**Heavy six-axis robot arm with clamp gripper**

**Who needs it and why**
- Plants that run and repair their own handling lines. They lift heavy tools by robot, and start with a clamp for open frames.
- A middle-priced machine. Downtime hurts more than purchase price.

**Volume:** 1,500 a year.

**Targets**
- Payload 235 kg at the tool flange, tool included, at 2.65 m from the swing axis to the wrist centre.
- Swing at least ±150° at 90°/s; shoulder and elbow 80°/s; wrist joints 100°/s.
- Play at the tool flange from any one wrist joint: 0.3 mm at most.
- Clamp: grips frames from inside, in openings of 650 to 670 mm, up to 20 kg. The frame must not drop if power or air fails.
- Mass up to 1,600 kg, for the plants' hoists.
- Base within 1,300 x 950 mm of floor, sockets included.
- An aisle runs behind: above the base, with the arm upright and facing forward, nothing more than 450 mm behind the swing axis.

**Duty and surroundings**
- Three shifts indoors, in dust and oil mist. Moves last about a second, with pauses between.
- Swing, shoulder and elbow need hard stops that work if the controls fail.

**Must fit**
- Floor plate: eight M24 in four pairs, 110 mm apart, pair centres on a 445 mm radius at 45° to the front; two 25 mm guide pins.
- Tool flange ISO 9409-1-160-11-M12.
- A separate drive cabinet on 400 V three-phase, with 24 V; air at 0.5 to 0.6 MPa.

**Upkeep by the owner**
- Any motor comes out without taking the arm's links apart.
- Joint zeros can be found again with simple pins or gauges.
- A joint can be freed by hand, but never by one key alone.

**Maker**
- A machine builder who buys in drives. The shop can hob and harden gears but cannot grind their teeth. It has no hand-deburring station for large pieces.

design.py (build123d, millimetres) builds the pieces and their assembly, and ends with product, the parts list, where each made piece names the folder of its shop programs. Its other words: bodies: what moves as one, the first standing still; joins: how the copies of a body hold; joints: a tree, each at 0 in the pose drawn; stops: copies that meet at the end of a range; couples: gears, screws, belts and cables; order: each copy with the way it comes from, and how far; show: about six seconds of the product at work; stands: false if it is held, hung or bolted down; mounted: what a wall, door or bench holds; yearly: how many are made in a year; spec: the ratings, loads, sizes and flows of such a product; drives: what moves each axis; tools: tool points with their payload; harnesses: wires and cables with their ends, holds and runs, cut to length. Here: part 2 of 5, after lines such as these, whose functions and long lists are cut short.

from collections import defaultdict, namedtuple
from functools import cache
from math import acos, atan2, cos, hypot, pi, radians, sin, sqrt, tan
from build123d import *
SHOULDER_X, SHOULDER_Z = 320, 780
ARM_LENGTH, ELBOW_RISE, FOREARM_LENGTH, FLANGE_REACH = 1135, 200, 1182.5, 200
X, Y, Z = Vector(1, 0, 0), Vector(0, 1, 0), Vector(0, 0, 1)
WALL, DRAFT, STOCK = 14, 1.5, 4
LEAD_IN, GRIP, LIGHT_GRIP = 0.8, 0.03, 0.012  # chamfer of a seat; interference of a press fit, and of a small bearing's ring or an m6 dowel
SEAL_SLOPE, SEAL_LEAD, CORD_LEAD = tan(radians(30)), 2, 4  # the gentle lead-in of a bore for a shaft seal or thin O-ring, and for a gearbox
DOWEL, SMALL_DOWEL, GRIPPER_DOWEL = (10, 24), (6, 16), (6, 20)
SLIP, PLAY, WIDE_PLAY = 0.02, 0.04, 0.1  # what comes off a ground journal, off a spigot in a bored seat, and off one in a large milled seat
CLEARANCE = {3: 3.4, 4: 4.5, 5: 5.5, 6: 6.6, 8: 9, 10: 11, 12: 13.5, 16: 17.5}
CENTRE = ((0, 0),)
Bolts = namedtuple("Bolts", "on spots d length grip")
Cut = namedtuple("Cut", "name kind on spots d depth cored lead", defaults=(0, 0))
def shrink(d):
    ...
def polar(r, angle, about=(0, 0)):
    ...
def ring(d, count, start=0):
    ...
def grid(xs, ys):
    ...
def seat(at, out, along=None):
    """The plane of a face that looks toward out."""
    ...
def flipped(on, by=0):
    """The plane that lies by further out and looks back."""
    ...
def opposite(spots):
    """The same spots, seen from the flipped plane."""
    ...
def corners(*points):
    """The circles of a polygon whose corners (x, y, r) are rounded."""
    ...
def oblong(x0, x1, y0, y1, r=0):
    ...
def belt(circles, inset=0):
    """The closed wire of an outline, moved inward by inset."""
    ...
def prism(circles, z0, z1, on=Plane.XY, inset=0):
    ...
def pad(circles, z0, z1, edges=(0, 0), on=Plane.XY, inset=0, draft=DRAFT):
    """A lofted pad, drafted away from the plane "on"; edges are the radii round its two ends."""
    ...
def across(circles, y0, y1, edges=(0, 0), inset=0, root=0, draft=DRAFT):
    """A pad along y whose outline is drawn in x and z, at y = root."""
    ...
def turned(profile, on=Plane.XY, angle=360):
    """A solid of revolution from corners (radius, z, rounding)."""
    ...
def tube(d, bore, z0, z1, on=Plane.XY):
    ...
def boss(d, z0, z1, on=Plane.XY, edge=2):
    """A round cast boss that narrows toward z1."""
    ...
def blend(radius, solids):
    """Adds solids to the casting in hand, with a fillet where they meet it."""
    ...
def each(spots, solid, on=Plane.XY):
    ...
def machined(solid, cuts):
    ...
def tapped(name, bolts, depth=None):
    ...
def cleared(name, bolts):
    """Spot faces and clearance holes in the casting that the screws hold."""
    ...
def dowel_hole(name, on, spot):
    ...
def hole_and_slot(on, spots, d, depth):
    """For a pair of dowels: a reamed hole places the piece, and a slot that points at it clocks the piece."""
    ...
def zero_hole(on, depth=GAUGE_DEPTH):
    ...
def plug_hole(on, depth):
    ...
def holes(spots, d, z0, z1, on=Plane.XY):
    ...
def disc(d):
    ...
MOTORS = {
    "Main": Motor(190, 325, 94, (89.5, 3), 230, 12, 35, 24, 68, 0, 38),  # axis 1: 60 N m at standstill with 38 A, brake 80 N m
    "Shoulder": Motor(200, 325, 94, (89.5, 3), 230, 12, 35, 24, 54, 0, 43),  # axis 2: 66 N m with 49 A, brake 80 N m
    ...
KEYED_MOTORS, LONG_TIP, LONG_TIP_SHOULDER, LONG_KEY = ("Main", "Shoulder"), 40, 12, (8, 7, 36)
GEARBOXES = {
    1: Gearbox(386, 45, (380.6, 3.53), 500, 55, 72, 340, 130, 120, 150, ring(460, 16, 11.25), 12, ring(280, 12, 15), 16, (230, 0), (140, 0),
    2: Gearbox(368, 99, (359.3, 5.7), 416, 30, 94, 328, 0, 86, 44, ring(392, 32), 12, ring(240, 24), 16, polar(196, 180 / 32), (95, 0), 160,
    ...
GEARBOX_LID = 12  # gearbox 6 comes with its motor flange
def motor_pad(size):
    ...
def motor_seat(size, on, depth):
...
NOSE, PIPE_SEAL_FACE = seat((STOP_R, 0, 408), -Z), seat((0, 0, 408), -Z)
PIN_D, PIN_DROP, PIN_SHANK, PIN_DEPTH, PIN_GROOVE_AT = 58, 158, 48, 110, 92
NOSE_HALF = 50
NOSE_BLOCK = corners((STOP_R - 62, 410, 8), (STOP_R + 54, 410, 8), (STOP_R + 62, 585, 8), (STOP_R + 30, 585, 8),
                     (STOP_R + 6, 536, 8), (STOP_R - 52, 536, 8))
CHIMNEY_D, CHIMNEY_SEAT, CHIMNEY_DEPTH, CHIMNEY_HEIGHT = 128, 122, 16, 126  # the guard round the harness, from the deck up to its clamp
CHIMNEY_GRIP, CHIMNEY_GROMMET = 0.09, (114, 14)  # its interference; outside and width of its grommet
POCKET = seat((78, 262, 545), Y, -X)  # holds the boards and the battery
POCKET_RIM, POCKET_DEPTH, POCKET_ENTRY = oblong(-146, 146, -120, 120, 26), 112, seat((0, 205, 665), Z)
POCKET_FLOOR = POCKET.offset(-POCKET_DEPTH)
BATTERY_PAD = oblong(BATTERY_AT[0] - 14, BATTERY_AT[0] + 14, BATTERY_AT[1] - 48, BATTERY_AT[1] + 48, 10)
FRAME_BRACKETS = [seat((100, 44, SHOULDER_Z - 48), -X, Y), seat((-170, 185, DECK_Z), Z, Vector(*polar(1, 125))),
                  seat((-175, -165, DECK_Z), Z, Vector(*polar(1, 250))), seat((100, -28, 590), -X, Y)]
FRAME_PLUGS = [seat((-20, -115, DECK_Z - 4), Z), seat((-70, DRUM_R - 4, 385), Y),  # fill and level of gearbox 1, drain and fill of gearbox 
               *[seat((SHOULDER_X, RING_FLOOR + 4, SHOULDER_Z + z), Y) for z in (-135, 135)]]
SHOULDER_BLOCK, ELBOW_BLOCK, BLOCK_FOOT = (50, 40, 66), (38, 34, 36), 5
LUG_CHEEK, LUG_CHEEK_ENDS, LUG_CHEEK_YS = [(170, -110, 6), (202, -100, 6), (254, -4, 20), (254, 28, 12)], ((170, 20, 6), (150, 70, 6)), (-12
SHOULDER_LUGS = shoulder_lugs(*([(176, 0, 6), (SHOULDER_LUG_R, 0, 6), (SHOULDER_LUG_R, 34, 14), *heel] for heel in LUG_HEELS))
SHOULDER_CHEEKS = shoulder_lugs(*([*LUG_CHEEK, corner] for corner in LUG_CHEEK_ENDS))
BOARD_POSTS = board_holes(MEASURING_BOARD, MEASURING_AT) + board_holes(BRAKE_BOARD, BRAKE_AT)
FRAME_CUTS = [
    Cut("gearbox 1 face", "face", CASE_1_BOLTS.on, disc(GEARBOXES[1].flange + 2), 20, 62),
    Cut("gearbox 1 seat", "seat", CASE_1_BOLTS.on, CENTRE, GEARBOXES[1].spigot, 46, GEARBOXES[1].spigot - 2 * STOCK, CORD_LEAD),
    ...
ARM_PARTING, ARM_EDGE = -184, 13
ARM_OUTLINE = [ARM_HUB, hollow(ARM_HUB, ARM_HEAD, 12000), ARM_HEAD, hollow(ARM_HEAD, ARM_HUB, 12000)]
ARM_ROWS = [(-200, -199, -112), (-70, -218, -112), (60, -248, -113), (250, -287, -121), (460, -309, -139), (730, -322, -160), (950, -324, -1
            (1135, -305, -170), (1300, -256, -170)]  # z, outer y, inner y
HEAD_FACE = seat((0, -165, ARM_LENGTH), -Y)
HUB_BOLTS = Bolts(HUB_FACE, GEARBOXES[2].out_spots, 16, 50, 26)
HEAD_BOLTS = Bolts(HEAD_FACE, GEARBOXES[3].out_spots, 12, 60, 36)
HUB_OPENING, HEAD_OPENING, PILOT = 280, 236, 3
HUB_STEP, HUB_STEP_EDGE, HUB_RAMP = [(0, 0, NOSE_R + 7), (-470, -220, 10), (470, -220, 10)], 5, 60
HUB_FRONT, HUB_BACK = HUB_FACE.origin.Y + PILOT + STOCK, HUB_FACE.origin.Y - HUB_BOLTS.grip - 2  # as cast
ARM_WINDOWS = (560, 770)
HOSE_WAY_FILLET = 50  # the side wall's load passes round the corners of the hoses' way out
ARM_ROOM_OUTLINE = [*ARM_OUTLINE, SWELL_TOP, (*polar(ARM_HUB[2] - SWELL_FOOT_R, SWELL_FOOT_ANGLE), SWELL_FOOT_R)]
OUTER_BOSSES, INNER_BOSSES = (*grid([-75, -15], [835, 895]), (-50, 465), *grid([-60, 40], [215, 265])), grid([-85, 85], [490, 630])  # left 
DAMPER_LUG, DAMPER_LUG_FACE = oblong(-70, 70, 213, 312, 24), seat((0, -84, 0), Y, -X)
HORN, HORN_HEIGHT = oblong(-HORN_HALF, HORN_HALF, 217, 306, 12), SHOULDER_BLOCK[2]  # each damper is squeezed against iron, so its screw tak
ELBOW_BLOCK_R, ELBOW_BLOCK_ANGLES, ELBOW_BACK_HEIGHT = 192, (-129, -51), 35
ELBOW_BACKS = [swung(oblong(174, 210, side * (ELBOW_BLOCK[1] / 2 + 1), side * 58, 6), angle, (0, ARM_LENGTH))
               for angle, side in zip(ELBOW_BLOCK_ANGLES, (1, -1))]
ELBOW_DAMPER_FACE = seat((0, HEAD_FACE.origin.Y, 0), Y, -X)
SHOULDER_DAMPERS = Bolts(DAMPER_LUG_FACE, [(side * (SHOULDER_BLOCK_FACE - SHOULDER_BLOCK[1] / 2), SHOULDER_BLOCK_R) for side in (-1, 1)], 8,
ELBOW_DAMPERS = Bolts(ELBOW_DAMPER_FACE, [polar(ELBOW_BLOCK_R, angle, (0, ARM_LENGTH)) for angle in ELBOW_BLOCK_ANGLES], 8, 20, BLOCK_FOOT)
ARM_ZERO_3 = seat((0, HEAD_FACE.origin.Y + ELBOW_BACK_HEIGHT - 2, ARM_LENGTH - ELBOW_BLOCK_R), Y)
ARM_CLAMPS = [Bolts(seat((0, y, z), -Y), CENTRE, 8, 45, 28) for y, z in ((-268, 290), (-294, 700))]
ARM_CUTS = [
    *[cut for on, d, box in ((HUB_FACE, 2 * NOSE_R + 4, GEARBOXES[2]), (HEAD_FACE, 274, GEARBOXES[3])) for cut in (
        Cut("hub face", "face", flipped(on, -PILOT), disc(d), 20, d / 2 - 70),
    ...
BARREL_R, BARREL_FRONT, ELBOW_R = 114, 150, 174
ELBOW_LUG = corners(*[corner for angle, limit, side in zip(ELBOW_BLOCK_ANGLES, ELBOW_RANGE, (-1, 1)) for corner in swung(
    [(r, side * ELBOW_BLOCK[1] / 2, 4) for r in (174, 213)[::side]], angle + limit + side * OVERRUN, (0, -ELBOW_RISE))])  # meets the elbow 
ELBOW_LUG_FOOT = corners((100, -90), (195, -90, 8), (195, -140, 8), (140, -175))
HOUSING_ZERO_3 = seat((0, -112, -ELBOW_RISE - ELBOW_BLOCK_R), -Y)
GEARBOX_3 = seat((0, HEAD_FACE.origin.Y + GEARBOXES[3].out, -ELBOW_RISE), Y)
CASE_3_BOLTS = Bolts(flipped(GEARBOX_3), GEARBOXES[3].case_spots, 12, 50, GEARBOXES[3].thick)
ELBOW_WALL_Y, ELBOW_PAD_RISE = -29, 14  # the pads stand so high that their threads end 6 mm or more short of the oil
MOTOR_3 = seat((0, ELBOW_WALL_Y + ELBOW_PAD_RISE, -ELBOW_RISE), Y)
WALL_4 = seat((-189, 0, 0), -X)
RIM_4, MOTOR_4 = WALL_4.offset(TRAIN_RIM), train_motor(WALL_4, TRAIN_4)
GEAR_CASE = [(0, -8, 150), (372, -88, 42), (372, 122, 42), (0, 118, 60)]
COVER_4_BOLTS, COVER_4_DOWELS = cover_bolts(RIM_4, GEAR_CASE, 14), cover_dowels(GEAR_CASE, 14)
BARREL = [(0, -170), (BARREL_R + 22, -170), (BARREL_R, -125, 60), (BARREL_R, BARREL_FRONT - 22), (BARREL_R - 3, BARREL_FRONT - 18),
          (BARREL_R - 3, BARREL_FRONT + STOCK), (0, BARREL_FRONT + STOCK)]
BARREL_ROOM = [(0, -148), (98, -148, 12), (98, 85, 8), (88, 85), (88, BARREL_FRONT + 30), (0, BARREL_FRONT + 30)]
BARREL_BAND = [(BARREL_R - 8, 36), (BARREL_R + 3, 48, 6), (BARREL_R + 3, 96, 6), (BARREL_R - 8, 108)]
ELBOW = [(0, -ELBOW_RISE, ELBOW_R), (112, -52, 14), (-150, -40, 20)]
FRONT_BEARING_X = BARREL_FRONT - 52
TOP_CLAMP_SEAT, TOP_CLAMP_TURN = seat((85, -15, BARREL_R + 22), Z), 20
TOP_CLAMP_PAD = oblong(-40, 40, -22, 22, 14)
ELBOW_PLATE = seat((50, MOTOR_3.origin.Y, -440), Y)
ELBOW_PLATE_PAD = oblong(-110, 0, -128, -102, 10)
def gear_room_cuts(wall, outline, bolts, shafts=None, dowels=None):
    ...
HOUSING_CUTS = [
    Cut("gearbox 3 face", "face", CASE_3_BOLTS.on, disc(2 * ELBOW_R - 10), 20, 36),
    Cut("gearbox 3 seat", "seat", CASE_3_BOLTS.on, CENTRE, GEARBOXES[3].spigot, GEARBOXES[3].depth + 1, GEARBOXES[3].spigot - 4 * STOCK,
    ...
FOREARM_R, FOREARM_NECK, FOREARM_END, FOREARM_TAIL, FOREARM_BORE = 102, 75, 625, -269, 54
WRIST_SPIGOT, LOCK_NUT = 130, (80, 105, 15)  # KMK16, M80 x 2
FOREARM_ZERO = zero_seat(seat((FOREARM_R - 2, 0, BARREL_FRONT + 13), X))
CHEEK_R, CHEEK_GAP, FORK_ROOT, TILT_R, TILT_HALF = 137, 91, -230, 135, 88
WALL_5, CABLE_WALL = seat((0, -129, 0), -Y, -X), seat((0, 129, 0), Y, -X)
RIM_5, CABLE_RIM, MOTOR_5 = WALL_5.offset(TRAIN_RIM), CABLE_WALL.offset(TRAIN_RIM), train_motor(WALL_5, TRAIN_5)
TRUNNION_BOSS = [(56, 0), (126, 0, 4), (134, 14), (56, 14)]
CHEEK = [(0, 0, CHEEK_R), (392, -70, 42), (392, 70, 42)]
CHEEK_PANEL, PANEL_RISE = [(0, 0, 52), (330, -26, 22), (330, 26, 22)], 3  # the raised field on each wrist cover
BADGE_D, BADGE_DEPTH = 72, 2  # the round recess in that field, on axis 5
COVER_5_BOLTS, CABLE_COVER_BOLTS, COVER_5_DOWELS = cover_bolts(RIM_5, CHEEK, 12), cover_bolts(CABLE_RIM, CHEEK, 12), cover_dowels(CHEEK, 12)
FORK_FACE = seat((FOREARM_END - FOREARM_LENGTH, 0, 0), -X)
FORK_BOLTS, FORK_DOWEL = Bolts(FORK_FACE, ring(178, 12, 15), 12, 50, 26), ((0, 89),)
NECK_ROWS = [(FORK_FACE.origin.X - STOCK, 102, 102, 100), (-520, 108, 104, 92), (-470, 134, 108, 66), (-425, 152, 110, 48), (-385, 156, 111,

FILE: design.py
WRIST_DAMPER_FACE, WRIST_DAMPERS = seat((FORK_ROOT + 2, 0, 0), X), grid([0], [-48, 48])
CLIP_SEAT, CLIP_HEIGHT = seat((-190, 128, -40), Y), 34
WRIST_GROMMET = (100, 17, 16)  # outside, bore, width
FORK_CUTS = [
    *gear_room_cuts(WALL_5, CHEEK, COVER_5_BOLTS, TRAIN_5, COVER_5_DOWELS),
    *gear_room_cuts(CABLE_WALL, CHEEK, CABLE_COVER_BOLTS),
    *motor_seat("Bend", MOTOR_5, 30),
    Cut("clip spot face", "spot", CLIP_SEAT, CENTRE, 24, 0),
    Cut("clip", "tap", CLIP_SEAT, CENTRE, 6, 12),
    Cut("flange face", "face", FORK_FACE, disc(2 * FOREARM_R + 4), 20, 60),
    Cut("forearm pilot", "seat", FORK_FACE, CENTRE, WRIST_SPIGOT, 6, 90),
    Cut("grommet seat", "seat", FORK_FACE.offset(-6), CENTRE, WRIST_GROMMET[0], WRIST_GROMMET[2], 90),
    tapped("forearm screws", FORK_BOLTS),
    Cut("forearm dowel", "ream", FORK_FACE, FORK_DOWEL, 10, 12),
    Cut("damper spot faces", "spot", WRIST_DAMPER_FACE, WRIST_DAMPERS, 34, 0),
    Cut("dampers", "tap", WRIST_DAMPER_FACE, WRIST_DAMPERS, 8, 20),
]
FORK_ZERO = [zero_hole(seat((0, 113, CHEEK_R + 2), Z))]
DISC_D, DISC_THICK, DISC_PILOT, DISC_PILOT_DEPTH = 200, 27, 100, 8  # ISO 9409-1-160-11-M12; nothing stands above the floor of its recess
FEED_D, FEED_FLATS, FEED_HOLE = STEM_SEAL[0], 17, 17.5  # stem of the rotary feed-through, the hexagon by which the disc turns it, and the hole to broach
FEED_PLAY = 0.3  # across the flats: the hexagon only turns the stem, which runs in its own bearings
DISC_RIM, TRUNNION_PILOT, TRUNNION_TOP = 144, 94, 6
TOOL_PIN, TOOL_HOLES = ring(160, 12)[:1], ring(160, 12)[1:]
GEARBOX_6 = seat((0, 0, DISC_THICK + GEARBOXES[6].out - FLANGE_REACH), Z)
MOTOR_6 = seat(GEARBOX_6.origin + Z * (GEARBOXES[6].depth + GEARBOX_LID), Z, Y)
CASE_6_BOLTS = Bolts(flipped(GEARBOX_6), GEARBOXES[6].case_spots, 8, 40, GEARBOXES[6].thick)
DISC_BOLTS = Bolts(seat((0, 0, DISC_THICK - FLANGE_REACH), -Z), GEARBOXES[6].out_spots, 10, 25, 8.5)
TRUNNION_REACH = CABLE_WALL.origin.Y - TILT_HALF + PILOT
# Ten screws at 70 kN bear on the bend wheel itself and hold 3900 N m by friction; their holes are blind, and the joint lies on flange sealant.
DRIVE_BOLTS, DRIVE_DOWELS = Bolts(WALL_5.offset(-TRUNNION_REACH), ring(74, 10, 18), 12, 100, TRUNNION_REACH + OUTPUT_WHEEL.end), ring(42, 2)
TRUNNION_BOLTS, TRUNNION_BORE = Bolts(CABLE_WALL.offset(-TRUNNION_REACH), ring(78, 6), 8, 60, TRUNNION_REACH + TRUNNION_TOP), TRUNNION_GROMMET[0]
CAP = oblong(-82, 82, -84, 84, 30)
CAP_BOLTS = Bolts(seat((0, 0, TILT_R + 3), Z), grid([-74.5, 74.5], [-40, 40]), 6, 20, COVER_GRIP)
TILT_CUTS = [
    Cut("gearbox 6 face", "face", CASE_6_BOLTS.on, disc(DISC_D), 20, 30),
    Cut("gearbox 6 seat", "seat", CASE_6_BOLTS.on, CENTRE, GEARBOXES[6].spigot, GEARBOXES[6].depth + GEARBOX_LID + 1,
        GEARBOXES[6].spigot - 2 * STOCK, CORD_LEAD),
    tapped("gearbox 6 screws", CASE_6_BOLTS),
    dowel_hole("gearbox 6 dowel", CASE_6_BOLTS.on, GEARBOXES[6].case_pin),
    *[cut for bolts, cored in ((DRIVE_BOLTS, 0), (TRUNNION_BOLTS, TRUNNION_BORE)) for cut in (
        Cut("trunnion pad", "face", bolts.on.offset(PILOT), disc(122), 20, 61 - cored / 2),
        Cut("trunnion pilot", "seat", bolts.on.offset(PILOT), CENTRE, TRUNNION_PILOT, PILOT, cored))],
    tapped("bend wheel screws", DRIVE_BOLTS, 21),
    Cut("bend wheel dowels", "ream", DRIVE_BOLTS.on, DRIVE_DOWELS, 10, 12),
    tapped("cable trunnion screws", TRUNNION_BOLTS, 14),
    Cut("cap rim", "face", CAP_BOLTS.on, CAP, 20, 32),
    tapped("cap screws", CAP_BOLTS),
]
TILT_ZEROS = [zero_hole(seat((TILT_R, 0, 0), X)), zero_hole(seat((DISC_D / 2, 0, GEARBOX_6.origin.Z + 14), X))]  # axes 5 and 6

# ---------------------------------------------------------------- gripper, about the middle of the tool flange
# The rest bars lie on the work, and the pads spread in an opening of 643 to 675 mm, or from 610 with a finger set one hole further in.
# At 0.5 MPa and friction 0.5 they hold 20 kg three times over.
# The right jaw is the datum: its cylinder has the full pressure (980 N) and always runs to its end stop. The left one gets 0.18 MPa less (625 N)
# and draws the work against the right pads, where 350 N along the jaws don't move it.
# 20 kg are this gripper's rating; the 235 kg are the arm's, at its flange. The top plate stays on the flange, and the rest comes off it as one unit.
BOX_X, BOX_Y, BOX_DROP = 93, 92, 166  # half the inside length and width; height
TOP_THICK, PLATE_THICK, SIDE_THICK, BAR_THICK = 16, 12, 5, 10
EDGE_SCREWS, SIDE_SCREWS, END_DOWEL = (-72, 72), (-45, -125), 22
RAIL_Y, RAIL_HALF, RAIL, CARRIAGE = 66, 350, (20, 17.5), (78, 44, 30)  # size 20 profile rail
RAIL_SCREWS, BAR_SCREWS, CARRIAGE_SCREWS = range(-330, 331, 60), (-50, 50), grid([-18, 18], [-16, 16])
BAR_HALF, BAR_SHOULDER, BAR_DOWELS = 15, 2, (-62, 62)
# The first rail lies against its bar's milled shoulder; the second has room beside its own, and is lined up by the saddles
BAR_YS = (-RAIL_Y, RAIL_Y + 0.2)
CAP_SCREWS = Bolts(seat((25, 0, 12), X), grid([-16, 16], [0]), 3, 20, CARRIAGE[0] / 2 - 25)
JAW_X, JAW_STROKE, JAW_GAP = 270, 40, 20
RAIL_Z = -BOX_DROP - BAR_THICK
SADDLE_Z = RAIL_Z - CARRIAGE[2]
CYLINDER_Z, CYLINDER_D, CYLINDER_BORE, CYLINDER_CAP, CYLINDER_LENGTH, ROD_D = -112, 55, 50, 64, 105, 16
CYLINDER_SCREWS, CYLINDER_THREAD = grid([-23.25, 23.25], [-23.25, 23.25]), 8  # ISO 21287
JAW_PIN, JAW_EYE = (22, CYLINDER_Z - SADDLE_Z), (138, 100)
JAW = corners((-20, 0), (62, 0), (85, 32, 10), (166, 104, 11), (150, 117, 12), (8, 117, 10), (-20, 45, 10))
FINGER = corners((-12, 0), (62, 0), (62, -86, 8), (40, -86, 10), (-12, -22, 30))
JAW_SCREWS, FINGER_SCREWS, FINGER_TIP = (5, 45), (8, 42), (53, -74)
FINGER_INNER_HOLE = 2 * FINGER_SCREWS[0] - FINGER_SCREWS[1]
REST_X, REST_Y, REST_POSTS, REST_DROP, REST_WIDTH, REST_THICK = 76, (-235, 175), (-28, 28), 56, 46, 8
VALVE, VALVE_Z, FLOW_BLOCK, FLOW_SPOTS = (150, 40, 44), -80, (24, 22, 54), grid([-62, 62], [-47])
PROBE_X, PROBE_HOLDERS = -84, (-82, -140)


# ================================================================ castings: each has a body with its stock, the room inside, and its cuts
@cache
def base_body():
    parting = Plane.XY.offset(SKIRT_Z)
    with BuildPart() as body:
        add(turned(SKIRT))
        scallop = pad(SCALLOP, 0, 80, (4, 0), Plane.XY.offset(SHOULDER_OF_SKIRT + 8), draft=-3)
        add([Rot(0, 0, angle) * scallop for angle in SCALLOP_ANGLES], mode=Mode.SUBTRACT)
        add(boss(378, BASE_TOP - 5, BASE_TOP + 3 + STOCK, edge=0))
        slope = prism(RIB, -200, 200, Plane.XZ)
        webs = [pad(oblong(285, FOOT_R + 10, y - 14, y + 14, 8), 10, 160, on=parting) & slope for y in (17 - FOOT_HALF, FOOT_HALF - 17)]
        for foot in FEET:
            add(pad(SOLE, 0, FOOT_TOP - SKIRT_Z, (0, 3), foot.offset(SKIRT_Z)))
            add(pad(FOOT_PAD, -SKIRT_Z - STOCK, 0, on=foot.shift_origin(foot.x_dir * FOOT_R).offset(SKIRT_Z)))
            blend(3, [foot * web for web in webs])
        add(pad(DUCT, 0, BOX_TOP - 6 - SKIRT_Z, (0, 10), parting))
        blend(10, pad(BOX, 0, BOX_TOP + STOCK - SKIRT_Z, on=parting))
        add(prism(PANEL, -15, STOCK, PANEL_BOLTS.on))
        blend(6, pad(STOP_LUG, 0, STOP_LUG_TOP + STOCK - 230, on=Plane.XY.offset(230)))
        for angle in BASE_LUG_ANGLES:
            blend(5, pad(oblong(275, 338, -36, 36, 12), 0, 85, (0, 6), Plane.XY.rotated((0, 0, angle)).offset(BASE_LUG_TOP - 85), draft=3))
    return body.part


@cache
def base_room():
    with BuildPart() as room:
        add(turned(SKIRT_ROOM))
        add(pad(DUCT_ROOM, 55, BOX_TOP - 20, (8, 8), draft=0))
        add(pad(STOP_BEAM, STOP_BEAM_Z, BOX_TOP, (8, 0), draft=0), mode=Mode.SUBTRACT)
        add(pad(DUCT_SUMP, SKIRT_Z + 13, 70, (8, 0), draft=0))
        add(pad(BOX, SKIRT_Z + BOX_FLOOR, BOX_TOP + 30, inset=20, draft=0))
        add(pad(EARTH_LEDGE, -26, 2, (5, 0), BASE_EARTH, draft=0), mode=Mode.SUBTRACT)
        add(prism(PANEL_WINDOW, -30, 30, PANEL_BOLTS.on))
    return room.part


def make_base():
    """A ribbed skirt on four feet, with the connector box behind it."""
    with BuildPart() as base:
        add(base_body())
        add(base_room(), mode=Mode.SUBTRACT)
        add(machined(base.part, BASE_CUTS), mode=Mode.REPLACE)
    return base.part


@cache
def frame_body():
    buttress = turned(BUTTRESS, Plane.XY.rotated((0, 0, -108)), 104)
    with BuildPart() as body:
        add(turned(DRUM))
        add(boss(GEARBOXES[1].flange, -3, STOCK, CASE_1_BOLTS.on, 0))
        add(across(COLUMN, -42, RING_Y, (0, 12)))
        add(buttress - across(BUTTRESS_SWEEP, -300, 10, draft=0))
        fillet(edges(Select.NEW).filter_by(Plane.XZ), BUTTRESS_FILLET)
        add(turned(NOSE_COVE, Plane.XY.rotated((0, 0, NOSE_COVE_ANGLES[0])), NOSE_COVE_ANGLES[1] - NOSE_COVE_ANGLES[0]))
        flange_room = turned([(0, -3), (RING_R - 1, -3), (RING_R + 1, 45), (0, 45)], CASE_2_BOLTS.on)
        add([across(lug, DAMPER_LUG_FACE.origin.Y + 3, 0, (3, 3)) - flange_room for lug in SHOULDER_LUGS])
        add([across(cheek, *LUG_CHEEK_YS, (3, 3)) for cheek in SHOULDER_CHEEKS])
        blend(8, across([(SHOULDER_X, SHOULDER_Z + r, size) for r, size in ((200, 36), (258, 16))], -12, 26, (3, 5)))  # lug for the zero hole
        add(across(oblong(ZERO_1[0] - 26, ZERO_1[0] + 26, FRAME_Z + 5, FRAME_Z + 39, 8), 200, ZERO_1[1] + 16, (0, 4), root=200))  # and for that of axis 1
        add(across([(SHOULDER_X, SHOULDER_Z, 166)], RING_FLOOR, 90, (10, 0), root=90, draft=4), mode=Mode.SUBTRACT)
        add(across(FRAME_RECESS, -18, 90, (9, 0), root=90), mode=Mode.SUBTRACT)
        add(across(NOSE_BLOCK, -NOSE_HALF, NOSE_HALF, (5, 5)) - flange_room)
        blend(8, pad(motor_pad("Shoulder"), 0, 24 + STOCK, on=MOTOR_2.offset(-24)))
        add(boss(2 * RING_R - 9, -6, STOCK, CASE_2_BOLTS.on, 0))
        add(prism(motor_pad("Main"), -30, STOCK, MOTOR_1))
        add(boss(156, DECK_Z - 20, DECK_Z))
        add(tube(64, 0, -10, STOCK, NOSE))
        add(pad(POCKET_RIM, 0, POCKET_DEPTH + 18 + STOCK, (8, 0), POCKET_FLOOR.offset(-18), inset=-3.4))
        add(across(oblong(-68, 224, 405, 450, 6), 136, 262, root=136) & tube(2 * DRUM_R - 22, 0, 400, 460))
        add(Pos(*POCKET_FOOT_AT) * turned(POCKET_FOOT))
        gusset = prism(GUSSET, 400, 700)
        for z0, z1 in ((411, 440), (606, 630)):
            add(across(oblong(205, 380, z0, z1, 8), 38, 220, root=38) & gusset)
        fillet(edges(Select.NEW).filter_by_position(Axis.Y, RING_Y + 10, POCKET.origin.Y), GUSSET_FILLET)
        add(pad(TIE, *TIE_ZS, (6, 6), draft=0))
        add([prism(BRACKET_PAD, -32, STOCK, on) for on in FRAME_BRACKETS])
        add([boss(36, -12, 2, on) for on in FRAME_PLUGS])
        blend(4, pad(oblong(-40, 40, -32, 32, 8), 0, 30, (0, 4), seat((*polar(DRUM_R - 12, -42), 368), Vector(*polar(1, -42)), Z), draft=6))  # pad for the axis label
    return body.part


@cache
def frame_room():
    with BuildPart() as room:
        add(prism(POCKET_RIM, -POCKET_DEPTH - 3, 30, POCKET, WALL + 1))
        add(each(BOARD_POSTS, boss(16, -6, 2), POCKET_FLOOR), mode=Mode.SUBTRACT)
        add(prism(BATTERY_PAD, -6, STOCK, POCKET_FLOOR), mode=Mode.SUBTRACT)
        add(tube(GROMMET[0], 0, -30, 30, POCKET_ENTRY))
        add(tube(PIN_SHANK - 3 * STOCK, 0, STOCK - PIN_DEPTH, 15, NOSE))
        mouth = GEARBOXES[1].spigot / 2 - STOCK
        add(turned([(0, FRAME_Z - 30), (mouth, FRAME_Z - 30), (mouth, FRAME_Z + 42), (252, FRAME_Z + 42, 8), (252, 400, 8), (82, 410, 3), (76, 404),
                    (58, 404), (58, DECK_Z + 30), (0, DECK_Z + 30)]))
        add(tube(MOTORS["Main"].spigot - 2 * STOCK, 0, -50, 30, MOTOR_1))
        add(boss(GEARBOXES[2].spigot - 4 * STOCK, -10, GEARBOXES[2].depth + 4, GEARBOX_2))
        add(tube(MOTORS["Main"].spigot - 2 * STOCK, 0, -55, 30, MOTOR_2))
    return room.part


def make_frame():
    """The drum on gearbox 1, the column with the ring for gearbox 2, and the pocket for the boards."""
    with BuildPart() as frame:
        add(frame_body())
        add(frame_room(), mode=Mode.SUBTRACT)
        add(machined(frame.part, FRAME_CUTS), mode=Mode.REPLACE)
    return frame.part


def arm_beam(wall, edge):
    """The waisted beam, bowed outward along ARM_ROWS; with a wall, the room inside it."""
    outer = Edge.make_spline([Vector(-250, y + wall, z) for z, y, _ in ARM_ROWS])
    inner = Edge.make_spline([Vector(-250, y - wall, z) for z, _, y in ARM_ROWS])
    bow = Face(Wire([outer, Edge.make_line(outer @ 1, inner @ 1), inner, Edge.make_line(inner @ 0, outer @ 0)]))
    with BuildPart() as beam:
        add(across(ARM_ROOM_OUTLINE, -340, -100, inset=wall + 2, draft=0) if wall else across(ARM_OUTLINE, -340, -100, root=ARM_PARTING))
        extrude(bow, 500, dir=X, mode=Mode.INTERSECT)
        fillet([e for face in beam.faces().filter_by(GeomType.EXTRUSION) for e in face.edges()], edge)
    return beam.part


def arm_skin(x, z, side):
    """The seat on the arm's outer (-1) or inner (1) face."""
    hits = arm_blank().find_intersection_points(Axis((x, 0, z), Y))
    return seat(max((point for point, _ in hits), key=lambda point: side * point.Y), Y * side)


@cache
def arm_blank():
    return arm_beam(0, ARM_EDGE).solid()


@cache
def lower_arm_body():
    with BuildPart() as body:
        add(arm_blank())
        add(across(HUB_STEP, HUB_FRONT, -90, (HUB_STEP_EDGE, 0), root=HUB_FRONT, draft=-3), mode=Mode.SUBTRACT)
        fillet(edges(Select.NEW), 3)
        blend(5, boss(272, -10, PILOT + STOCK, flipped(HEAD_FACE), 0))
        blend(10, pad(DAMPER_LUG, 0, 46, on=DAMPER_LUG_FACE.offset(-48), inset=-7, draft=8))
        add(pad(HORN, 0, HORN_HEIGHT + 2 * STOCK, on=DAMPER_LUG_FACE.offset(-STOCK)))
        add([pad(back, 0, ELBOW_BACK_HEIGHT + 12, (0, 3), ELBOW_DAMPER_FACE.offset(-12)) for back in ELBOW_BACKS])
        add([foot for bolts in (SHOULDER_DAMPERS, ELBOW_DAMPERS) for foot in each(bolts.spots, boss(28, -12, 2, edge=0), bolts.on)])
        add(boss(22, -48, 2, ARM_ZERO_3))
        add([boss(34, -10, 3, bolts.on.offset(bolts.grip)) for bolts in ARM_CLAMPS])
        blend(3, [boss(22, -8, 8, arm_skin(x, z, -1), 3) for x, z in OUTER_BOSSES] + [boss(24, -8, 20, arm_skin(x, z, 1), 3)
                for x, z in INNER_BOSSES])
    return body.part


@cache
def lower_arm_room():
    with BuildPart() as room:
        add(arm_beam(WALL, 8))
        add(across(HUB_STEP, HUB_BACK, -100, (20, 0), root=HUB_BACK, draft=-HUB_RAMP), mode=Mode.SUBTRACT)
        fillet(edges(Select.NEW), 6)
        add(boss(232, 0, HEAD_BOLTS.grip + 2, HEAD_BOLTS.on), mode=Mode.SUBTRACT)
        add([tube(146, 0, -30, bolts.grip + 6, bolts.on) for bolts in (HUB_BOLTS, HEAD_BOLTS)])
        add([boss(44, 24, 0, bolts.on) for bolts in ARM_CLAMPS], mode=Mode.SUBTRACT)
        add(across(disc(HUB_OPENING), -350, HUB_BACK - 12, draft=0))
        add(across(corners((0, 0), polar(290, 172), polar(360, 215), polar(290, 258)), -350, HUB_BACK - 4, (0, HOSE_WAY_FILLET), draft=0))  # the hoses' way out
        add(across([(0, ARM_LENGTH, HEAD_OPENING / 2)], -350, -225, draft=0))
        for z in ARM_WINDOWS:
            add(across([(0, z - 20, 32), (0, z + 20, 32)], -200, -110, draft=0))
    return room.part

def make_lower_arm():
    """A hollow, bowed beam between gearboxes 2 and 3; the hoses run inside it."""
    with BuildPart() as arm:
        add(lower_arm_body())
        add(lower_arm_room(), mode=Mode.SUBTRACT)
        add(machined(arm.part, ARM_CUTS), mode=Mode.REPLACE)
    return arm.part


def gear_room(wall, outline, floor, shafts=None, motor=None):
    """The room behind a cover, with the bosses that stand on its floor."""
    with BuildPart() as room:
        add(pad(outline, -floor, TRAIN_RIM + 30, (6, 0), wall, WALL + 1, 0))
        add(boss(168, -floor - 2, STOCK, wall, 0), mode=Mode.SUBTRACT)
        if shafts:
            add(each(countershafts(shafts), boss(78, -floor - 2, STOCK, edge=0), wall), mode=Mode.SUBTRACT)
            add(each([shafts[3][0]], prism(motor_pad(motor), -floor - 2, -2), wall), mode=Mode.SUBTRACT)
            add(holes([shafts[3][0]], MOTORS[motor].spigot - 2 * STOCK, -TRAIN_WALL - 30, 2, wall))
        add(tube(TILT_SEAL[1] - 2 * STOCK, 0, -50, 10, wall))
    return room.part


@cache
def arm_housing_body():
    along = seat((0, 0, 0), X)
    with BuildPart() as body:
        add(prism(GEAR_CASE, -40, TRAIN_RIM + STOCK, WALL_4))
        add(across(oblong(-300, -155, -300, 300), -200, 450), mode=Mode.INTERSECT)
        fillet([e for e in body.edges() if e.bounding_box().min.X > -170 and e.bounding_box().size.Y > 1], 10)
        blend(10, turned(BARREL, along))
        sweep_y = ELBOW_DAMPER_FACE.origin.Y + ELBOW_BLOCK[2] + 2  # the gear case passes over the elbow dampers
        add(across([(0, -ELBOW_RISE, ELBOW_BLOCK_R + 24)], -170, sweep_y, (0, 4), root=sweep_y, draft=-3), mode=Mode.SUBTRACT)
        add(across(ELBOW, -116, ELBOW_WALL_Y, (0, 8), root=ELBOW_WALL_Y))
        add(boss(2 * ELBOW_R - 11, -14, STOCK, CASE_3_BOLTS.on, 0))
        add(across(ELBOW_LUG, -162, -101, (2, 2), root=-104))
        add(across(ELBOW_LUG_FOOT, -113, -80, (3, 5), root=-101))
        add(across([(0, HOUSING_ZERO_3.origin.Z + rise, size) for rise, size in ((0, 15), (34, 24))], -114, -90, (3, 3), root=-101))
        add(prism(motor_pad("Elbow"), -ELBOW_PAD_RISE - 6, STOCK, MOTOR_3))
        add(prism(ELBOW_PLATE_PAD, -ELBOW_PAD_RISE - 6, STOCK, ELBOW_PLATE))
        add(prism(motor_pad("Roll"), -12, STOCK, MOTOR_4))
        blend(8, prism(TOP_CLAMP_PAD, -34, STOCK, TOP_CLAMP_SEAT))
        add(turned(BARREL_BAND, along))
    return body.part


@cache
def arm_housing_room():
    with BuildPart() as room:
        add(turned(BARREL_ROOM, seat((0, 0, 0), X)))
        add(turned([(0, -10), (172, -10), (172, 46), (152, 86, 10), (0, 86)], GEARBOX_3), mode=Mode.SUBTRACT)
        add(gear_room(WALL_4, GEAR_CASE, 12, TRAIN_4, "Roll"))
        add(boss(GEARBOXES[3].spigot - 4 * STOCK, -10, GEARBOXES[3].depth + 4, GEARBOX_3))
        add(tube(MOTORS["Elbow"].spigot - 2 * STOCK, 0, -40, 30, MOTOR_3))
    return room.part


def make_arm_housing():
    """The barrel for the forearm, the drum for gearbox 3 and the gear case of axis 4."""
    with BuildPart() as housing:
        add(arm_housing_body())
        add(arm_housing_room(), mode=Mode.SUBTRACT)
        add(machined(housing.part, HOUSING_CUTS), mode=Mode.REPLACE)
    return housing.part


def fork_neck(wall):
    rows = NECK_ROWS[1:] if wall else NECK_ROWS
    return Solid.make_loft([Plane.YZ.offset(x) * belt(corners((0, -high), (wide, 4 - high, r - 4), (wide, high - 4, r - 4), (0, high),
            (-wide, high - 4, r - 4), (-wide, 4 - high, r - 4)), wall) for x, wide, high, r in rows])


@cache
def wrist_fork_body():
    half = CABLE_RIM.origin.Y
    with BuildPart() as body:
        add(pad(CHEEK, -half - STOCK, half + STOCK, on=seat((0, 0, 0), Y, -X), inset=-half * tan(radians(DRAFT))))
        blend(10, fork_neck(0))
    return body.part


@cache
def wrist_fork_room():
    motor_x = MOTOR_5.origin.X
    with BuildPart() as room:
        add(fork_neck(WALL - 2))
        add(prism(oblong(-450, -300, -200, -104), -200, 200), mode=Mode.SUBTRACT)
        add(across(corners((motor_x - 88, -95, 28), (FORK_ROOT - 13, -105, 14), (FORK_ROOT - 13, 105, 14), (motor_x - 88, 95, 28)), -105, 140, (4, 0),
                   draft=0))
        add(prism(motor_pad("Bend"), -10, STOCK, MOTOR_5), mode=Mode.SUBTRACT)
        add(tube(90, 0, -60, 30, FORK_FACE))
        add(gear_room(WALL_5, CHEEK, 15, TRAIN_5, "Bend"))
        add(gear_room(CABLE_WALL, CHEEK, 15))
        with BuildPart():  # between the cheeks, wide enough for the turning disc
            add(prism(oblong(FORK_ROOT, 200, -DISC_D / 2 - 3, DISC_D / 2 + 3, 24), -170, 170))
            add([turned(TRUNNION_BOSS, seat(side * CHEEK_GAP, side)) for side in (-Y, Y)], mode=Mode.SUBTRACT)
        add(each(WRIST_DAMPERS, boss(28, -4, 2, edge=0), WRIST_DAMPER_FACE) + [boss(18, -17, 2, CLIP_SEAT, 0)], mode=Mode.SUBTRACT)
        add(pad(oblong(-13, 13, -30, 30, 5), 0, 29, (0, 2), WRIST_DAMPER_FACE.offset(-4)), mode=Mode.SUBTRACT)  # rib that backs the dampers
    return room.part


def make_wrist_fork():
    """The neck holds motor 5; one cheek holds its gears, the other the cables."""
    with BuildPart() as fork:
        add(wrist_fork_body())
        add(wrist_fork_room(), mode=Mode.SUBTRACT)
        add(machined(fork.part, FORK_CUTS + FORK_ZERO), mode=Mode.REPLACE)
    return fork.part


@cache
def tilt_body_body():
    nose, side = GEARBOX_6.origin.Z - STOCK, TILT_HALF - 3
    with BuildPart() as body:
        add(turned([(0, nose), (DISC_D / 2, nose), (DISC_D / 2, -85, 30), (70, -55), (0, -55)]))
        add(prism(oblong(-200, 200, -TILT_HALF, TILT_HALF), -200, 0), mode=Mode.INTERSECT)
        blend(8, across(disc(2 * TILT_R), -side, side, (16, 16)))
        blend(8, prism(CAP, -80, STOCK, CAP_BOLTS.on))
        add([boss(120, -8, PILOT + STOCK, bolts.on, 0) for bolts in (DRIVE_BOLTS, TRUNNION_BOLTS)])
    return body.part


@cache
def tilt_body_room():
    floor = MOTOR_6.origin.Z
    with BuildPart() as room:
        add(across(disc(2 * TILT_R - 26), -53, 73, (10, 10), draft=0))
        add(prism(oblong(-200, 200, -200, 200), floor + 4, 105), mode=Mode.INTERSECT)
        add(prism(oblong(-66, 66, -54, 74, 14), floor + 2, TILT_R + 35))
        add(tube(GEARBOXES[6].spigot - 2 * STOCK, 0, GEARBOX_6.origin.Z - 30, floor + 6))
        add(tube(TRUNNION_BORE, 0, -20, 35, TRUNNION_BOLTS.on))
    return room.part


def make_tilt_body():
    """A drum between the cheeks, round motor 6 and gearbox 6."""
    with BuildPart() as tilt:
        add(tilt_body_body())
        add(tilt_body_room(), mode=Mode.SUBTRACT)
        add(machined(tilt.part, TILT_CUTS + TILT_ZEROS), mode=Mode.REPLACE)
    return tilt.part


# ---------------------------------------------------------------- aluminium covers, rim on z = 0
INSIDE = flipped(Plane.XY)
COVER_BEARING_FACE = flipped(Plane.XY, TRAIN_SPAN - TRAIN_RIM)
COVER_STOCK, REAR_SEAL_AT, OUTLET_D, OUTLET_TOP = 3, 29, 70, 66
COVER_4_PLUGS, COVER_5_PLUGS = ((330, -85), (262, 115)), ((60, -75), (-20, 80))


# Ribs from rim to rim hold the countershafts' cups within 0.04 under 3 kN of thrust.
# Each runs between two points, and stands 3 mm off the slow wheel
RIB_HALF, RIB_EDGE_Z, RIB_CREST = 9, SLOW_WHEEL.end - TRAIN_RIM + 3, 63
COVER_4_RIB_XS = (108, 139, 170, 212)
COVER_4_RIBS = [*(((x, -150), (x, 175)) for x in COVER_4_RIB_XS), ((75, 24), (410, 24)), ((112, -48), (410, -48))]
COVER_5_RIBS = [*(((x, -135), (x, 135)) for x in (81, 111, 141, 171, 203, 244)), ((40, 0), (430, 0))]
COVER_4_OUTER_RIBS = [*(((x, -98), (x, 126)) for x in COVER_4_RIB_XS), ((40, 24), (350, 24))]


def ribs(lines, root, height):
    """Ribs that stand on the plane z = root; height < 0 hangs them under it."""
    return [pad([(*end, RIB_HALF) for end in line], *sorted((0, height)), (3, 0) if height < 0 else (0, 3), Plane.XY.offset(root), draft=4)
            for line in lines]


def cover_casting(outline, bolts, shafts=None, plugs=(), inner_ribs=(), outlet=False, panel=False, height=COVER_HEIGHT):
    with BuildPart() as cover:
        add(pad(outline, 0, height, (0, min(r for _, _, r in outline) - 0.42 * height), draft=COVER_SLOPE))
        add(pad(outline, 0, COVER_STOCK, on=Plane.XY.offset(-COVER_STOCK), inset=-COVER_STOCK * tan(radians(COVER_SLOPE)), draft=COVER_SLOPE))
        add(each(bolts.spots, boss(17, height + 1, COVER_GRIP + 1.5, edge=1.5)), mode=Mode.SUBTRACT)
        if outlet:
            add(boss(112, height - 2, OUTLET_TOP, edge=8))
            add(ribs(COVER_4_OUTER_RIBS, height - 2, RIB_CREST - height + 2))
        if panel:
            add(pad(CHEEK_PANEL, 0, PANEL_RISE + 2, (0, 4), Plane.XY.offset(height - 2), draft=35))
            add(pad(disc(BADGE_D), 0, BADGE_DEPTH + 1, on=Plane.XY.offset(height + PANEL_RISE - BADGE_DEPTH), draft=-35), mode=Mode.SUBTRACT)
        with BuildPart(mode=Mode.SUBTRACT):
            add(pad(outline, 0, height - COVER_WALL + 5, (0, 0.3 * height), Plane.XY.offset(-5), WALL - 1, 13))
            add(each(bolts.spots, boss(27, height, -6, edge=0)), mode=Mode.SUBTRACT)
            if shafts:
                add(each(countershafts(shafts), boss(78, height, COVER_BEARING_FACE.origin.Z - COVER_STOCK, edge=0)), mode=Mode.SUBTRACT)
                add(ribs(inner_ribs, height - 2, RIB_EDGE_Z - height + 2), mode=Mode.SUBTRACT)
                add(each(plugs, boss(34, height, height - 14)), mode=Mode.SUBTRACT)
            if outlet:
                add(boss(112, height, REAR_SEAL_AT - COVER_STOCK, edge=0), mode=Mode.SUBTRACT)
                add(boss(OUTLET_D - 14, 0, OUTLET_TOP - 16))
    return cover.part


def cover_cuts(outline, bolts, shafts=None, dowels=(), plugs=()):
    cuts = [Cut("rim", "face", INSIDE, [(x, -y, r) for x, y, r in outline[::-1]], 20, 24), *cleared("screws", bolts._replace(on=Plane.XY))]
    if shafts:
        cuts += [*sleeve_seats(COVER_BEARING_FACE, opposite(countershafts(shafts)), opposite(index_pins(shafts)), SHAFT_SHIM[2]),
                 *hole_and_slot(INSIDE, opposite(dowels), SMALL_DOWEL[0], 8.5)]
    return cuts + [cut for at in plugs for cut in plug_hole(seat((*at, COVER_HEIGHT - 1), Z), 17)]


COVER_4_CUTS = [*cover_cuts(GEAR_CASE, COVER_4_BOLTS, TRAIN_4, COVER_4_DOWELS, COVER_4_PLUGS),
                Cut("seal boss", "face", INSIDE.offset(-REAR_SEAL_AT), disc(114), 20, 30),
                Cut("seal seat", "seat", INSIDE.offset(-REAR_SEAL_AT), CENTRE, REAR_SEAL[1], REAR_SEAL[2], OUTLET_D - 16, SEAL_LEAD),
                Cut("forearm relief", "bore", INSIDE.offset(-REAR_SEAL_AT - REAR_SEAL[2]), CENTRE, 82, 5, OUTLET_D - 16),
                Cut("hose holder seat", "bore", Plane.XY.offset(OUTLET_TOP), CENTRE, OUTLET_D, 22)]
COVER_5_CUTS = cover_cuts(CHEEK, COVER_5_BOLTS, TRAIN_5, COVER_5_DOWELS, COVER_5_PLUGS)
CABLE_COVER_CUTS, CAP_CUTS = cover_cuts(CHEEK, CABLE_COVER_BOLTS), cover_cuts(CAP, CAP_BOLTS)


def housing_cover_body():
    return cover_casting(GEAR_CASE, COVER_4_BOLTS, TRAIN_4, COVER_4_PLUGS, COVER_4_RIBS, outlet=True)


def gear_cover_body():
    return cover_casting(CHEEK, COVER_5_BOLTS, TRAIN_5, COVER_5_PLUGS, COVER_5_RIBS, panel=True)


def cable_cover_body():
    return cover_casting(CHEEK, CABLE_COVER_BOLTS, panel=True)


def motor_cap_body():
    return cover_casting(CAP, CAP_BOLTS, height=28)


def make_housing_cover():
    with BuildPart() as cover:
        add(machined(housing_cover_body(), COVER_4_CUTS))
    return cover.part


def make_gear_cover():
    with BuildPart() as cover:
        add(machined(gear_cover_body(), COVER_5_CUTS))
    return cover.part


def make_cable_cover():
    with BuildPart() as cover:
        add(machined(cable_cover_body(), CABLE_COVER_CUTS))
    return cover.part


def make_motor_cap():
    with BuildPart() as cap:
        add(machined(motor_cap_body(), CAP_CUTS))
    return cap.part


# ================================================================ turned pieces and gears; a profile lists (radius, z) along the outside, or along the bore
def shaft(*steps, chamfer=0.6):
    """The profile of steps (d, from, to), with every outer corner broken."""
    profile = []
    for k, (d, z0, z1) in enumerate(steps):
        r, before, after = d / 2, steps[k - 1][0] / 2 if k else 0, steps[k + 1][0] / 2 if k + 1 < len(steps) else 0
        profile += [(r - chamfer, z0), (r, z0 + chamfer)] if r - before > chamfer else [(r, z0)]
        profile += [(r, z1 - chamfer), (r - chamfer, z1)] if r - after > chamfer else [(r, z1)]
    return profile


def ramp(d, z, length):
    """The cone from z on over which a seal's lip climbs onto its land, to ISO 6194."""
    return [(round(d / 2 - abs(length) * SEAL_SLOPE, 1), z), (d / 2, z + length)]


def bore(d, z0, z1, chamfer=LEAD_IN):
    return [(d / 2 + chamfer, z0), (d / 2, z0 + chamfer), (d / 2, z1 - chamfer), (d / 2 + chamfer, z1)]


def blank(outside, inside=None):
    return turned([*outside, *(inside[::-1] if inside else [(0, outside[-1][1]), (0, outside[0][1])])])


def tips(gear):
    return gear.module * (gear.teeth + 2), gear.start, gear.end


def tooth_gaps(gear):
    """What the hob takes: 20 degree involute teeth, one of them on +x."""
    pitch = gear.module * gear.teeth / 2
    base, root, tip = pitch * cos(radians(20)), pitch - 1.25 * gear.module, pitch + 1.1 * gear.module
    involute = lambda r: tan(acos(base / r)) - acos(base / r)
    half = lambda r: ((pi * gear.module / 2 - gear.thinning) / (2 * pitch) + involute(pitch) - involute(max(r, base))) * 180 / pi
    rolls = [sqrt(r**2 - base**2) for r in (max(base, root), pitch, tip)]
    flank = [hypot(base, roll) for roll in (rolls[0], (rolls[0] + 2 * rolls[1]) / 3, rolls[1], (rolls[1] + rolls[2]) / 2, rolls[2])]
    edges, step = [], 360 / gear.teeth
    for k in range(gear.teeth):
        up, down = ([polar(r, k * step + side * half(r)) for r in (root, *flank)] for side in (-1, 1))
        edges += [*(Edge.make_three_point_arc(*side[first : first + 3]) for side in (up, down) for first in (1, 3)),
                  Edge.make_line(up[-1], down[-1]), Edge.make_line(down[0], polar(root, (k + 1) * step - half(root)))]
        if root < base:
            edges += [Edge.make_line(*up[:2]), Edge.make_line(*down[:2])]
    return Solid.extrude(Pos(0, 0, gear.start) * Face(Wire.make_circle(tip + 2), [Wire.combine(edges)[0]]), Z * (gear.end - gear.start))


KEY_SUNK = {SHAFT_KEY: 4, LONG_KEY: 4, OUTPUT_KEY: 5, MOTOR_KEY: 3}


def key_shape(key, d, at, play=0):
    """A parallel key as it lies in a shaft along z, on its +x side."""
    reach = (key[2] - key[0]) / 2
    return prism([(0, at - reach, key[0] / 2), (0, at + reach, key[0] / 2)], 0, key[1], Plane.YZ.offset(d / 2 - KEY_SUNK[key]), play)


def keyway_top(key, d):
    return d / 2 - KEY_SUNK[key] + key[1] + 0.3


def keyway(key, d, start=-10):
    return prism(oblong(0, keyway_top(key, d), -key[0] / 2, key[0] / 2), start, 70)


JOURNALS = (JOURNAL + LIGHT_GRIP, -SHAFT_BEARING[2], 0), (JOURNAL + LIGHT_GRIP, TRAIN_SPAN, TRAIN_SPAN + SHAFT_BEARING[2])
SLOW_SHAFT = shaft(JOURNALS[0], (31, 0, SLOW_PINION.start), tips(SLOW_PINION), (SLOW_FIT, SLOW_PINION.end, SLOW_WHEEL.end),
                   (31, SLOW_WHEEL.end, TRAIN_SPAN), JOURNALS[1])
FAST_SHAFT = shaft(JOURNALS[0], (FAST_FIT, 0, FAST_PINION.start), tips(FAST_PINION), (31, FAST_PINION.end, TRAIN_SPAN), JOURNALS[1])
SLOW_BLANK = shaft((54, SLOW_PINION.end, SLOW_WHEEL.start), tips(SLOW_WHEEL)), bore(SLOW_SEAT, SLOW_PINION.end, SLOW_WHEEL.end)
FAST_BLANK = shaft(tips(FAST_WHEEL), (48, FAST_WHEEL.end, FAST_PINION.start)), bore(FAST_SEAT, FAST_WHEEL.start, FAST_PINION.start)
PINION_BLANK = shaft(tips(MOTOR_PINION)), bore(MOTORS["Bend"].tip - shrink(MOTORS["Bend"].tip), MOTOR_PINION.start, MOTOR_PINION.end)
ROLL_BLANK = shaft((COLLAR, SHIM[2], OUTPUT_WHEEL.start), tips(OUTPUT_WHEEL)), bore(OUTPUT_SEAT, SHIM[2], OUTPUT_WHEEL.end)
ROLL_WHEEL_CUTS = [Cut("puller threads", "tap", Plane.XY.offset(OUTPUT_WHEEL.end), PULLER_SPOTS, PULLER_THREAD, 20)]
TRUNNION_NOSE = [*shaft((TRUNNION_PILOT - SLIP, -TRUNNION_REACH, 0))[:2], ((TRUNNION_PILOT - SLIP) / 2, PILOT - TRUNNION_REACH),
                 (MAIN_FIT / 2, PILOT + 6 - TRUNNION_REACH)]  # the pilot, and the cone that opens the seal's lip
BEND_BLANK = TRUNNION_NOSE + shaft((MAIN_FIT, -TRUNNION_REACH, 0), (COLLAR, 0, OUTPUT_WHEEL.start), tips(OUTPUT_WHEEL))[2:]
TRUNNION = (TRUNNION_NOSE + shaft((MAIN_FIT, -TRUNNION_REACH, SHIM[2]), (COLLAR, SHIM[2], TRUNNION_TOP))[2:],
            bore(TRUNNION_BORE, -TRUNNION_REACH, TRUNNION_TOP, 3))
SLEEVE = shaft((SLEEVE_D + GRIP, -SLEEVE_LENGTH, -SLEEVE_FLANGE[1]), (SLEEVE_FLANGE[0], -SLEEVE_FLANGE[1], 0), chamfer=0.4)
SLEEVE_BORE = bore(SHAFT_BEARING[1] - 0.4, -SLEEVE_LENGTH, 0)  # as turned; it is ground off centre
SLEEVE_CUTS = [Cut("index holes", "drill", Plane.XY, [polar(INDEX_R, angle) for angle in INDEX_ANGLES], INDEX_HOLE, SLEEVE_FLANGE[1] + 1),
               Cut("jacking threads", "tap", Plane.XY, JACK_SPOTS, JACK_THREAD, SLEEVE_FLANGE[1] + 2)]
STOP_PIN = shaft((PIN_D, -PIN_DROP, 0), (PIN_SHANK - PLAY, 0, PIN_DEPTH), chamfer=1.5)
PIN_GROOVE = (PIN_SHANK - 6, PIN_GROOVE_AT - 5.5, PIN_GROOVE_AT + 5.5)
PIPE_LENGTH = DECK_Z + 8 - PIPE_BOLTS.on.origin.Z
PIPE = (shaft((PIPE_FLANGE, -PIPE_BOLTS.grip, 0), (PIPE_SEAL[0] - WIDE_PLAY, 0, PIPE_LENGTH), chamfer=1.5)[:-2]
        + ramp(PIPE_SEAL[0] - WIDE_PLAY, PIPE_LENGTH, -5)[::-1], bore(PIPE_BORE, -PIPE_BOLTS.grip, PIPE_LENGTH))
LINER_ENDS = -PIPE_BOLTS.grip - LINER_LIP, PIPE_LENGTH + LINER_LIP
LINER = (shaft((PIPE_BORE + LINER_GRIP, LINER_ENDS[0], PIPE_LENGTH), (LINER_COLLAR, PIPE_LENGTH, LINER_ENDS[1]), chamfer=1),
         bore(LINER_BORE, *LINER_ENDS, 3))
CHIMNEY = (shaft((CHIMNEY_SEAT + CHIMNEY_GRIP, -CHIMNEY_DEPTH, 0), (CHIMNEY_D, 0, CHIMNEY_HEIGHT), chamfer=1),
           bore(CHIMNEY_GROMMET[0], -CHIMNEY_DEPTH, CHIMNEY_HEIGHT))
PIPE_GROOVE = (PIPE_O_RING[0], PIPE_O_RING_AT - 2, PIPE_O_RING_AT + 2)
DISC = shaft((DISC_RIM, -PILOT, 0), (DISC_D, 0, DISC_THICK), chamfer=1), [
    *bore(GEARBOXES[6].carrier, -PILOT, 0)[:2], (GEARBOXES[6].carrier / 2, 0), (FEED_HOLE / 2 + 2, 0), (FEED_HOLE / 2, 2),
    (FEED_HOLE / 2, DISC_THICK - DISC_PILOT_DEPTH), (DISC_PILOT / 2, DISC_THICK - DISC_PILOT_DEPTH), (DISC_PILOT / 2, DISC_THICK - 1),
    (DISC_PILOT / 2 + 1, DISC_THICK)]
REAR_X = WALL_4.origin.X
NUT_X = REAR_X - OUTPUT_WHEEL.end
WHEEL_SHOULDER_X, FRONT_SHOULDER_X = REAR_X - SHIM[2], FRONT_BEARING_X + FRONT_BEARING[2]
FOREARM_TAIL_STEPS = ramp(REAR_SEAL[0], FOREARM_TAIL, 4) + shaft(
    (REAR_SEAL[0], FOREARM_TAIL, NUT_X - 19), (LOCK_NUT[0], NUT_X - 19, NUT_X + 3), (OUTPUT_FIT, NUT_X + 3, WHEEL_SHOULDER_X),
    (MAIN_FIT, WHEEL_SHOULDER_X, REAR_X + 45))[2:]
FOREARM_RELIEF = (LOCK_NUT[0] - 3, NUT_X - 1, NUT_X + 3)
FOREARM_FRONT_STEPS = [*((FRONT_FIT / 2, x) for x in (FRONT_BEARING_X - 3.4, FRONT_SHOULDER_X)), *ramp(FRONT_SEAL[0], FRONT_SHOULDER_X, 6)]
FOREARM_FLANGE_X = FOREARM_END - FORK_BOLTS.grip
FOREARM_SKIN = [(FOREARM_R, 445, 90), (FOREARM_NECK, 530, 90), (FOREARM_NECK, FOREARM_FLANGE_X - 10)]
FOREARM_TUBE = [(55, REAR_X + 45), (55, 65), (66, FRONT_BEARING_X - 10)]
FOREARM_SHOULDER = [(FRONT_SEAL[0] / 2, BARREL_FRONT + 3), (FOREARM_R, BARREL_FRONT + 3)]
FOREARM_NOSE = shaft((2 * FOREARM_R, FOREARM_FLANGE_X, FOREARM_END), (WRIST_SPIGOT - WIDE_PLAY, FOREARM_END, FOREARM_END + 5))[2:]
FOREARM_ROOM = [(FOREARM_BORE / 2, REAR_X + 40), (41, REAR_X + 75, 20), (41, 65, 20), (55, 115, 20), (55, 168, 10), (89, 172, 12), (89, 443, 80),
                (62, 528, 100), (62, 590, 10), (52, 605, 10)]


def make_forearm():
    """A tube along z, whose tail runs in the two bearings of the arm housing."""
    end, flange = FOREARM_NOSE[-1][1], FOREARM_FLANGE_X
    with BuildPart() as forearm:
        add(blank([*FOREARM_TAIL_STEPS[:-2], (MAIN_FIT / 2, FOREARM_TUBE[0][1]), *FOREARM_TUBE, *FOREARM_FRONT_STEPS,
                   *FOREARM_SHOULDER, *FOREARM_SKIN[:-1], (FOREARM_NECK, flange), (FOREARM_R, flange), *FOREARM_NOSE],
                  [(FOREARM_BORE / 2, FOREARM_TAIL), *FOREARM_ROOM, (FOREARM_ROOM[-1][0], end)]))
        add(tube(LOCK_NUT[0] + 2, *FOREARM_RELIEF), mode=Mode.SUBTRACT)
        add([Rot(0, 0, turn) * key_shape(OUTPUT_KEY, OUTPUT_SEAT, REAR_X - OUTPUT_KEY_AT) for turn in OUTPUT_KEY_TURNS], mode=Mode.SUBTRACT)
        add(holes(FORK_BOLTS.spots, CLEARANCE[12], flange - 1, end) + holes(opposite(FORK_DOWEL), 10, flange - 1, end), mode=Mode.SUBTRACT)
        add(machined(forearm.part, FOREARM_ZERO), mode=Mode.REPLACE)
    return forearm.part


def make_eccentric_sleeve():
    with BuildPart() as sleeve:
        add(machined(blank(SLEEVE, SLEEVE_BORE), SLEEVE_CUTS))
        add(holes([(ECCENTRIC, 0)], SHAFT_BEARING[1] - LIGHT_GRIP, -SLEEVE_LENGTH, 0), mode=Mode.SUBTRACT)
    return sleeve.part


def make_slow_shaft():
    with BuildPart() as part:
        add(blank(SLOW_SHAFT))
        add([tooth_gaps(SLOW_PINION), key_shape(SHAFT_KEY, SLOW_SEAT, SLOW_KEY_AT)], mode=Mode.SUBTRACT)
    return part.part


def make_fast_shaft():
    with BuildPart() as part:
        add(blank(FAST_SHAFT))
        add([tooth_gaps(FAST_PINION), key_shape(SHAFT_KEY, FAST_SEAT, FAST_KEY_AT)], mode=Mode.SUBTRACT)
    return part.part


def keyed_wheel(profiles, gear, key, turns=(0,), cuts=()):
    with BuildPart() as wheel:
        add(machined(blank(*profiles), cuts))
        add([tooth_gaps(gear), *(Rot(0, 0, turn) * keyway(key, 2 * profiles[1][1][0]) for turn in turns)], mode=Mode.SUBTRACT)
    return wheel.part


def make_slow_wheel():
    return keyed_wheel(SLOW_BLANK, SLOW_WHEEL, SHAFT_KEY)


def make_fast_wheel():
    return keyed_wheel(FAST_BLANK, FAST_WHEEL, SHAFT_KEY)


def make_motor_pinion():
    return keyed_wheel(PINION_BLANK, MOTOR_PINION, MOTOR_KEY)


def make_roll_wheel():
    return keyed_wheel(ROLL_BLANK, OUTPUT_WHEEL, OUTPUT_KEY, OUTPUT_KEY_TURNS, ROLL_WHEEL_CUTS)
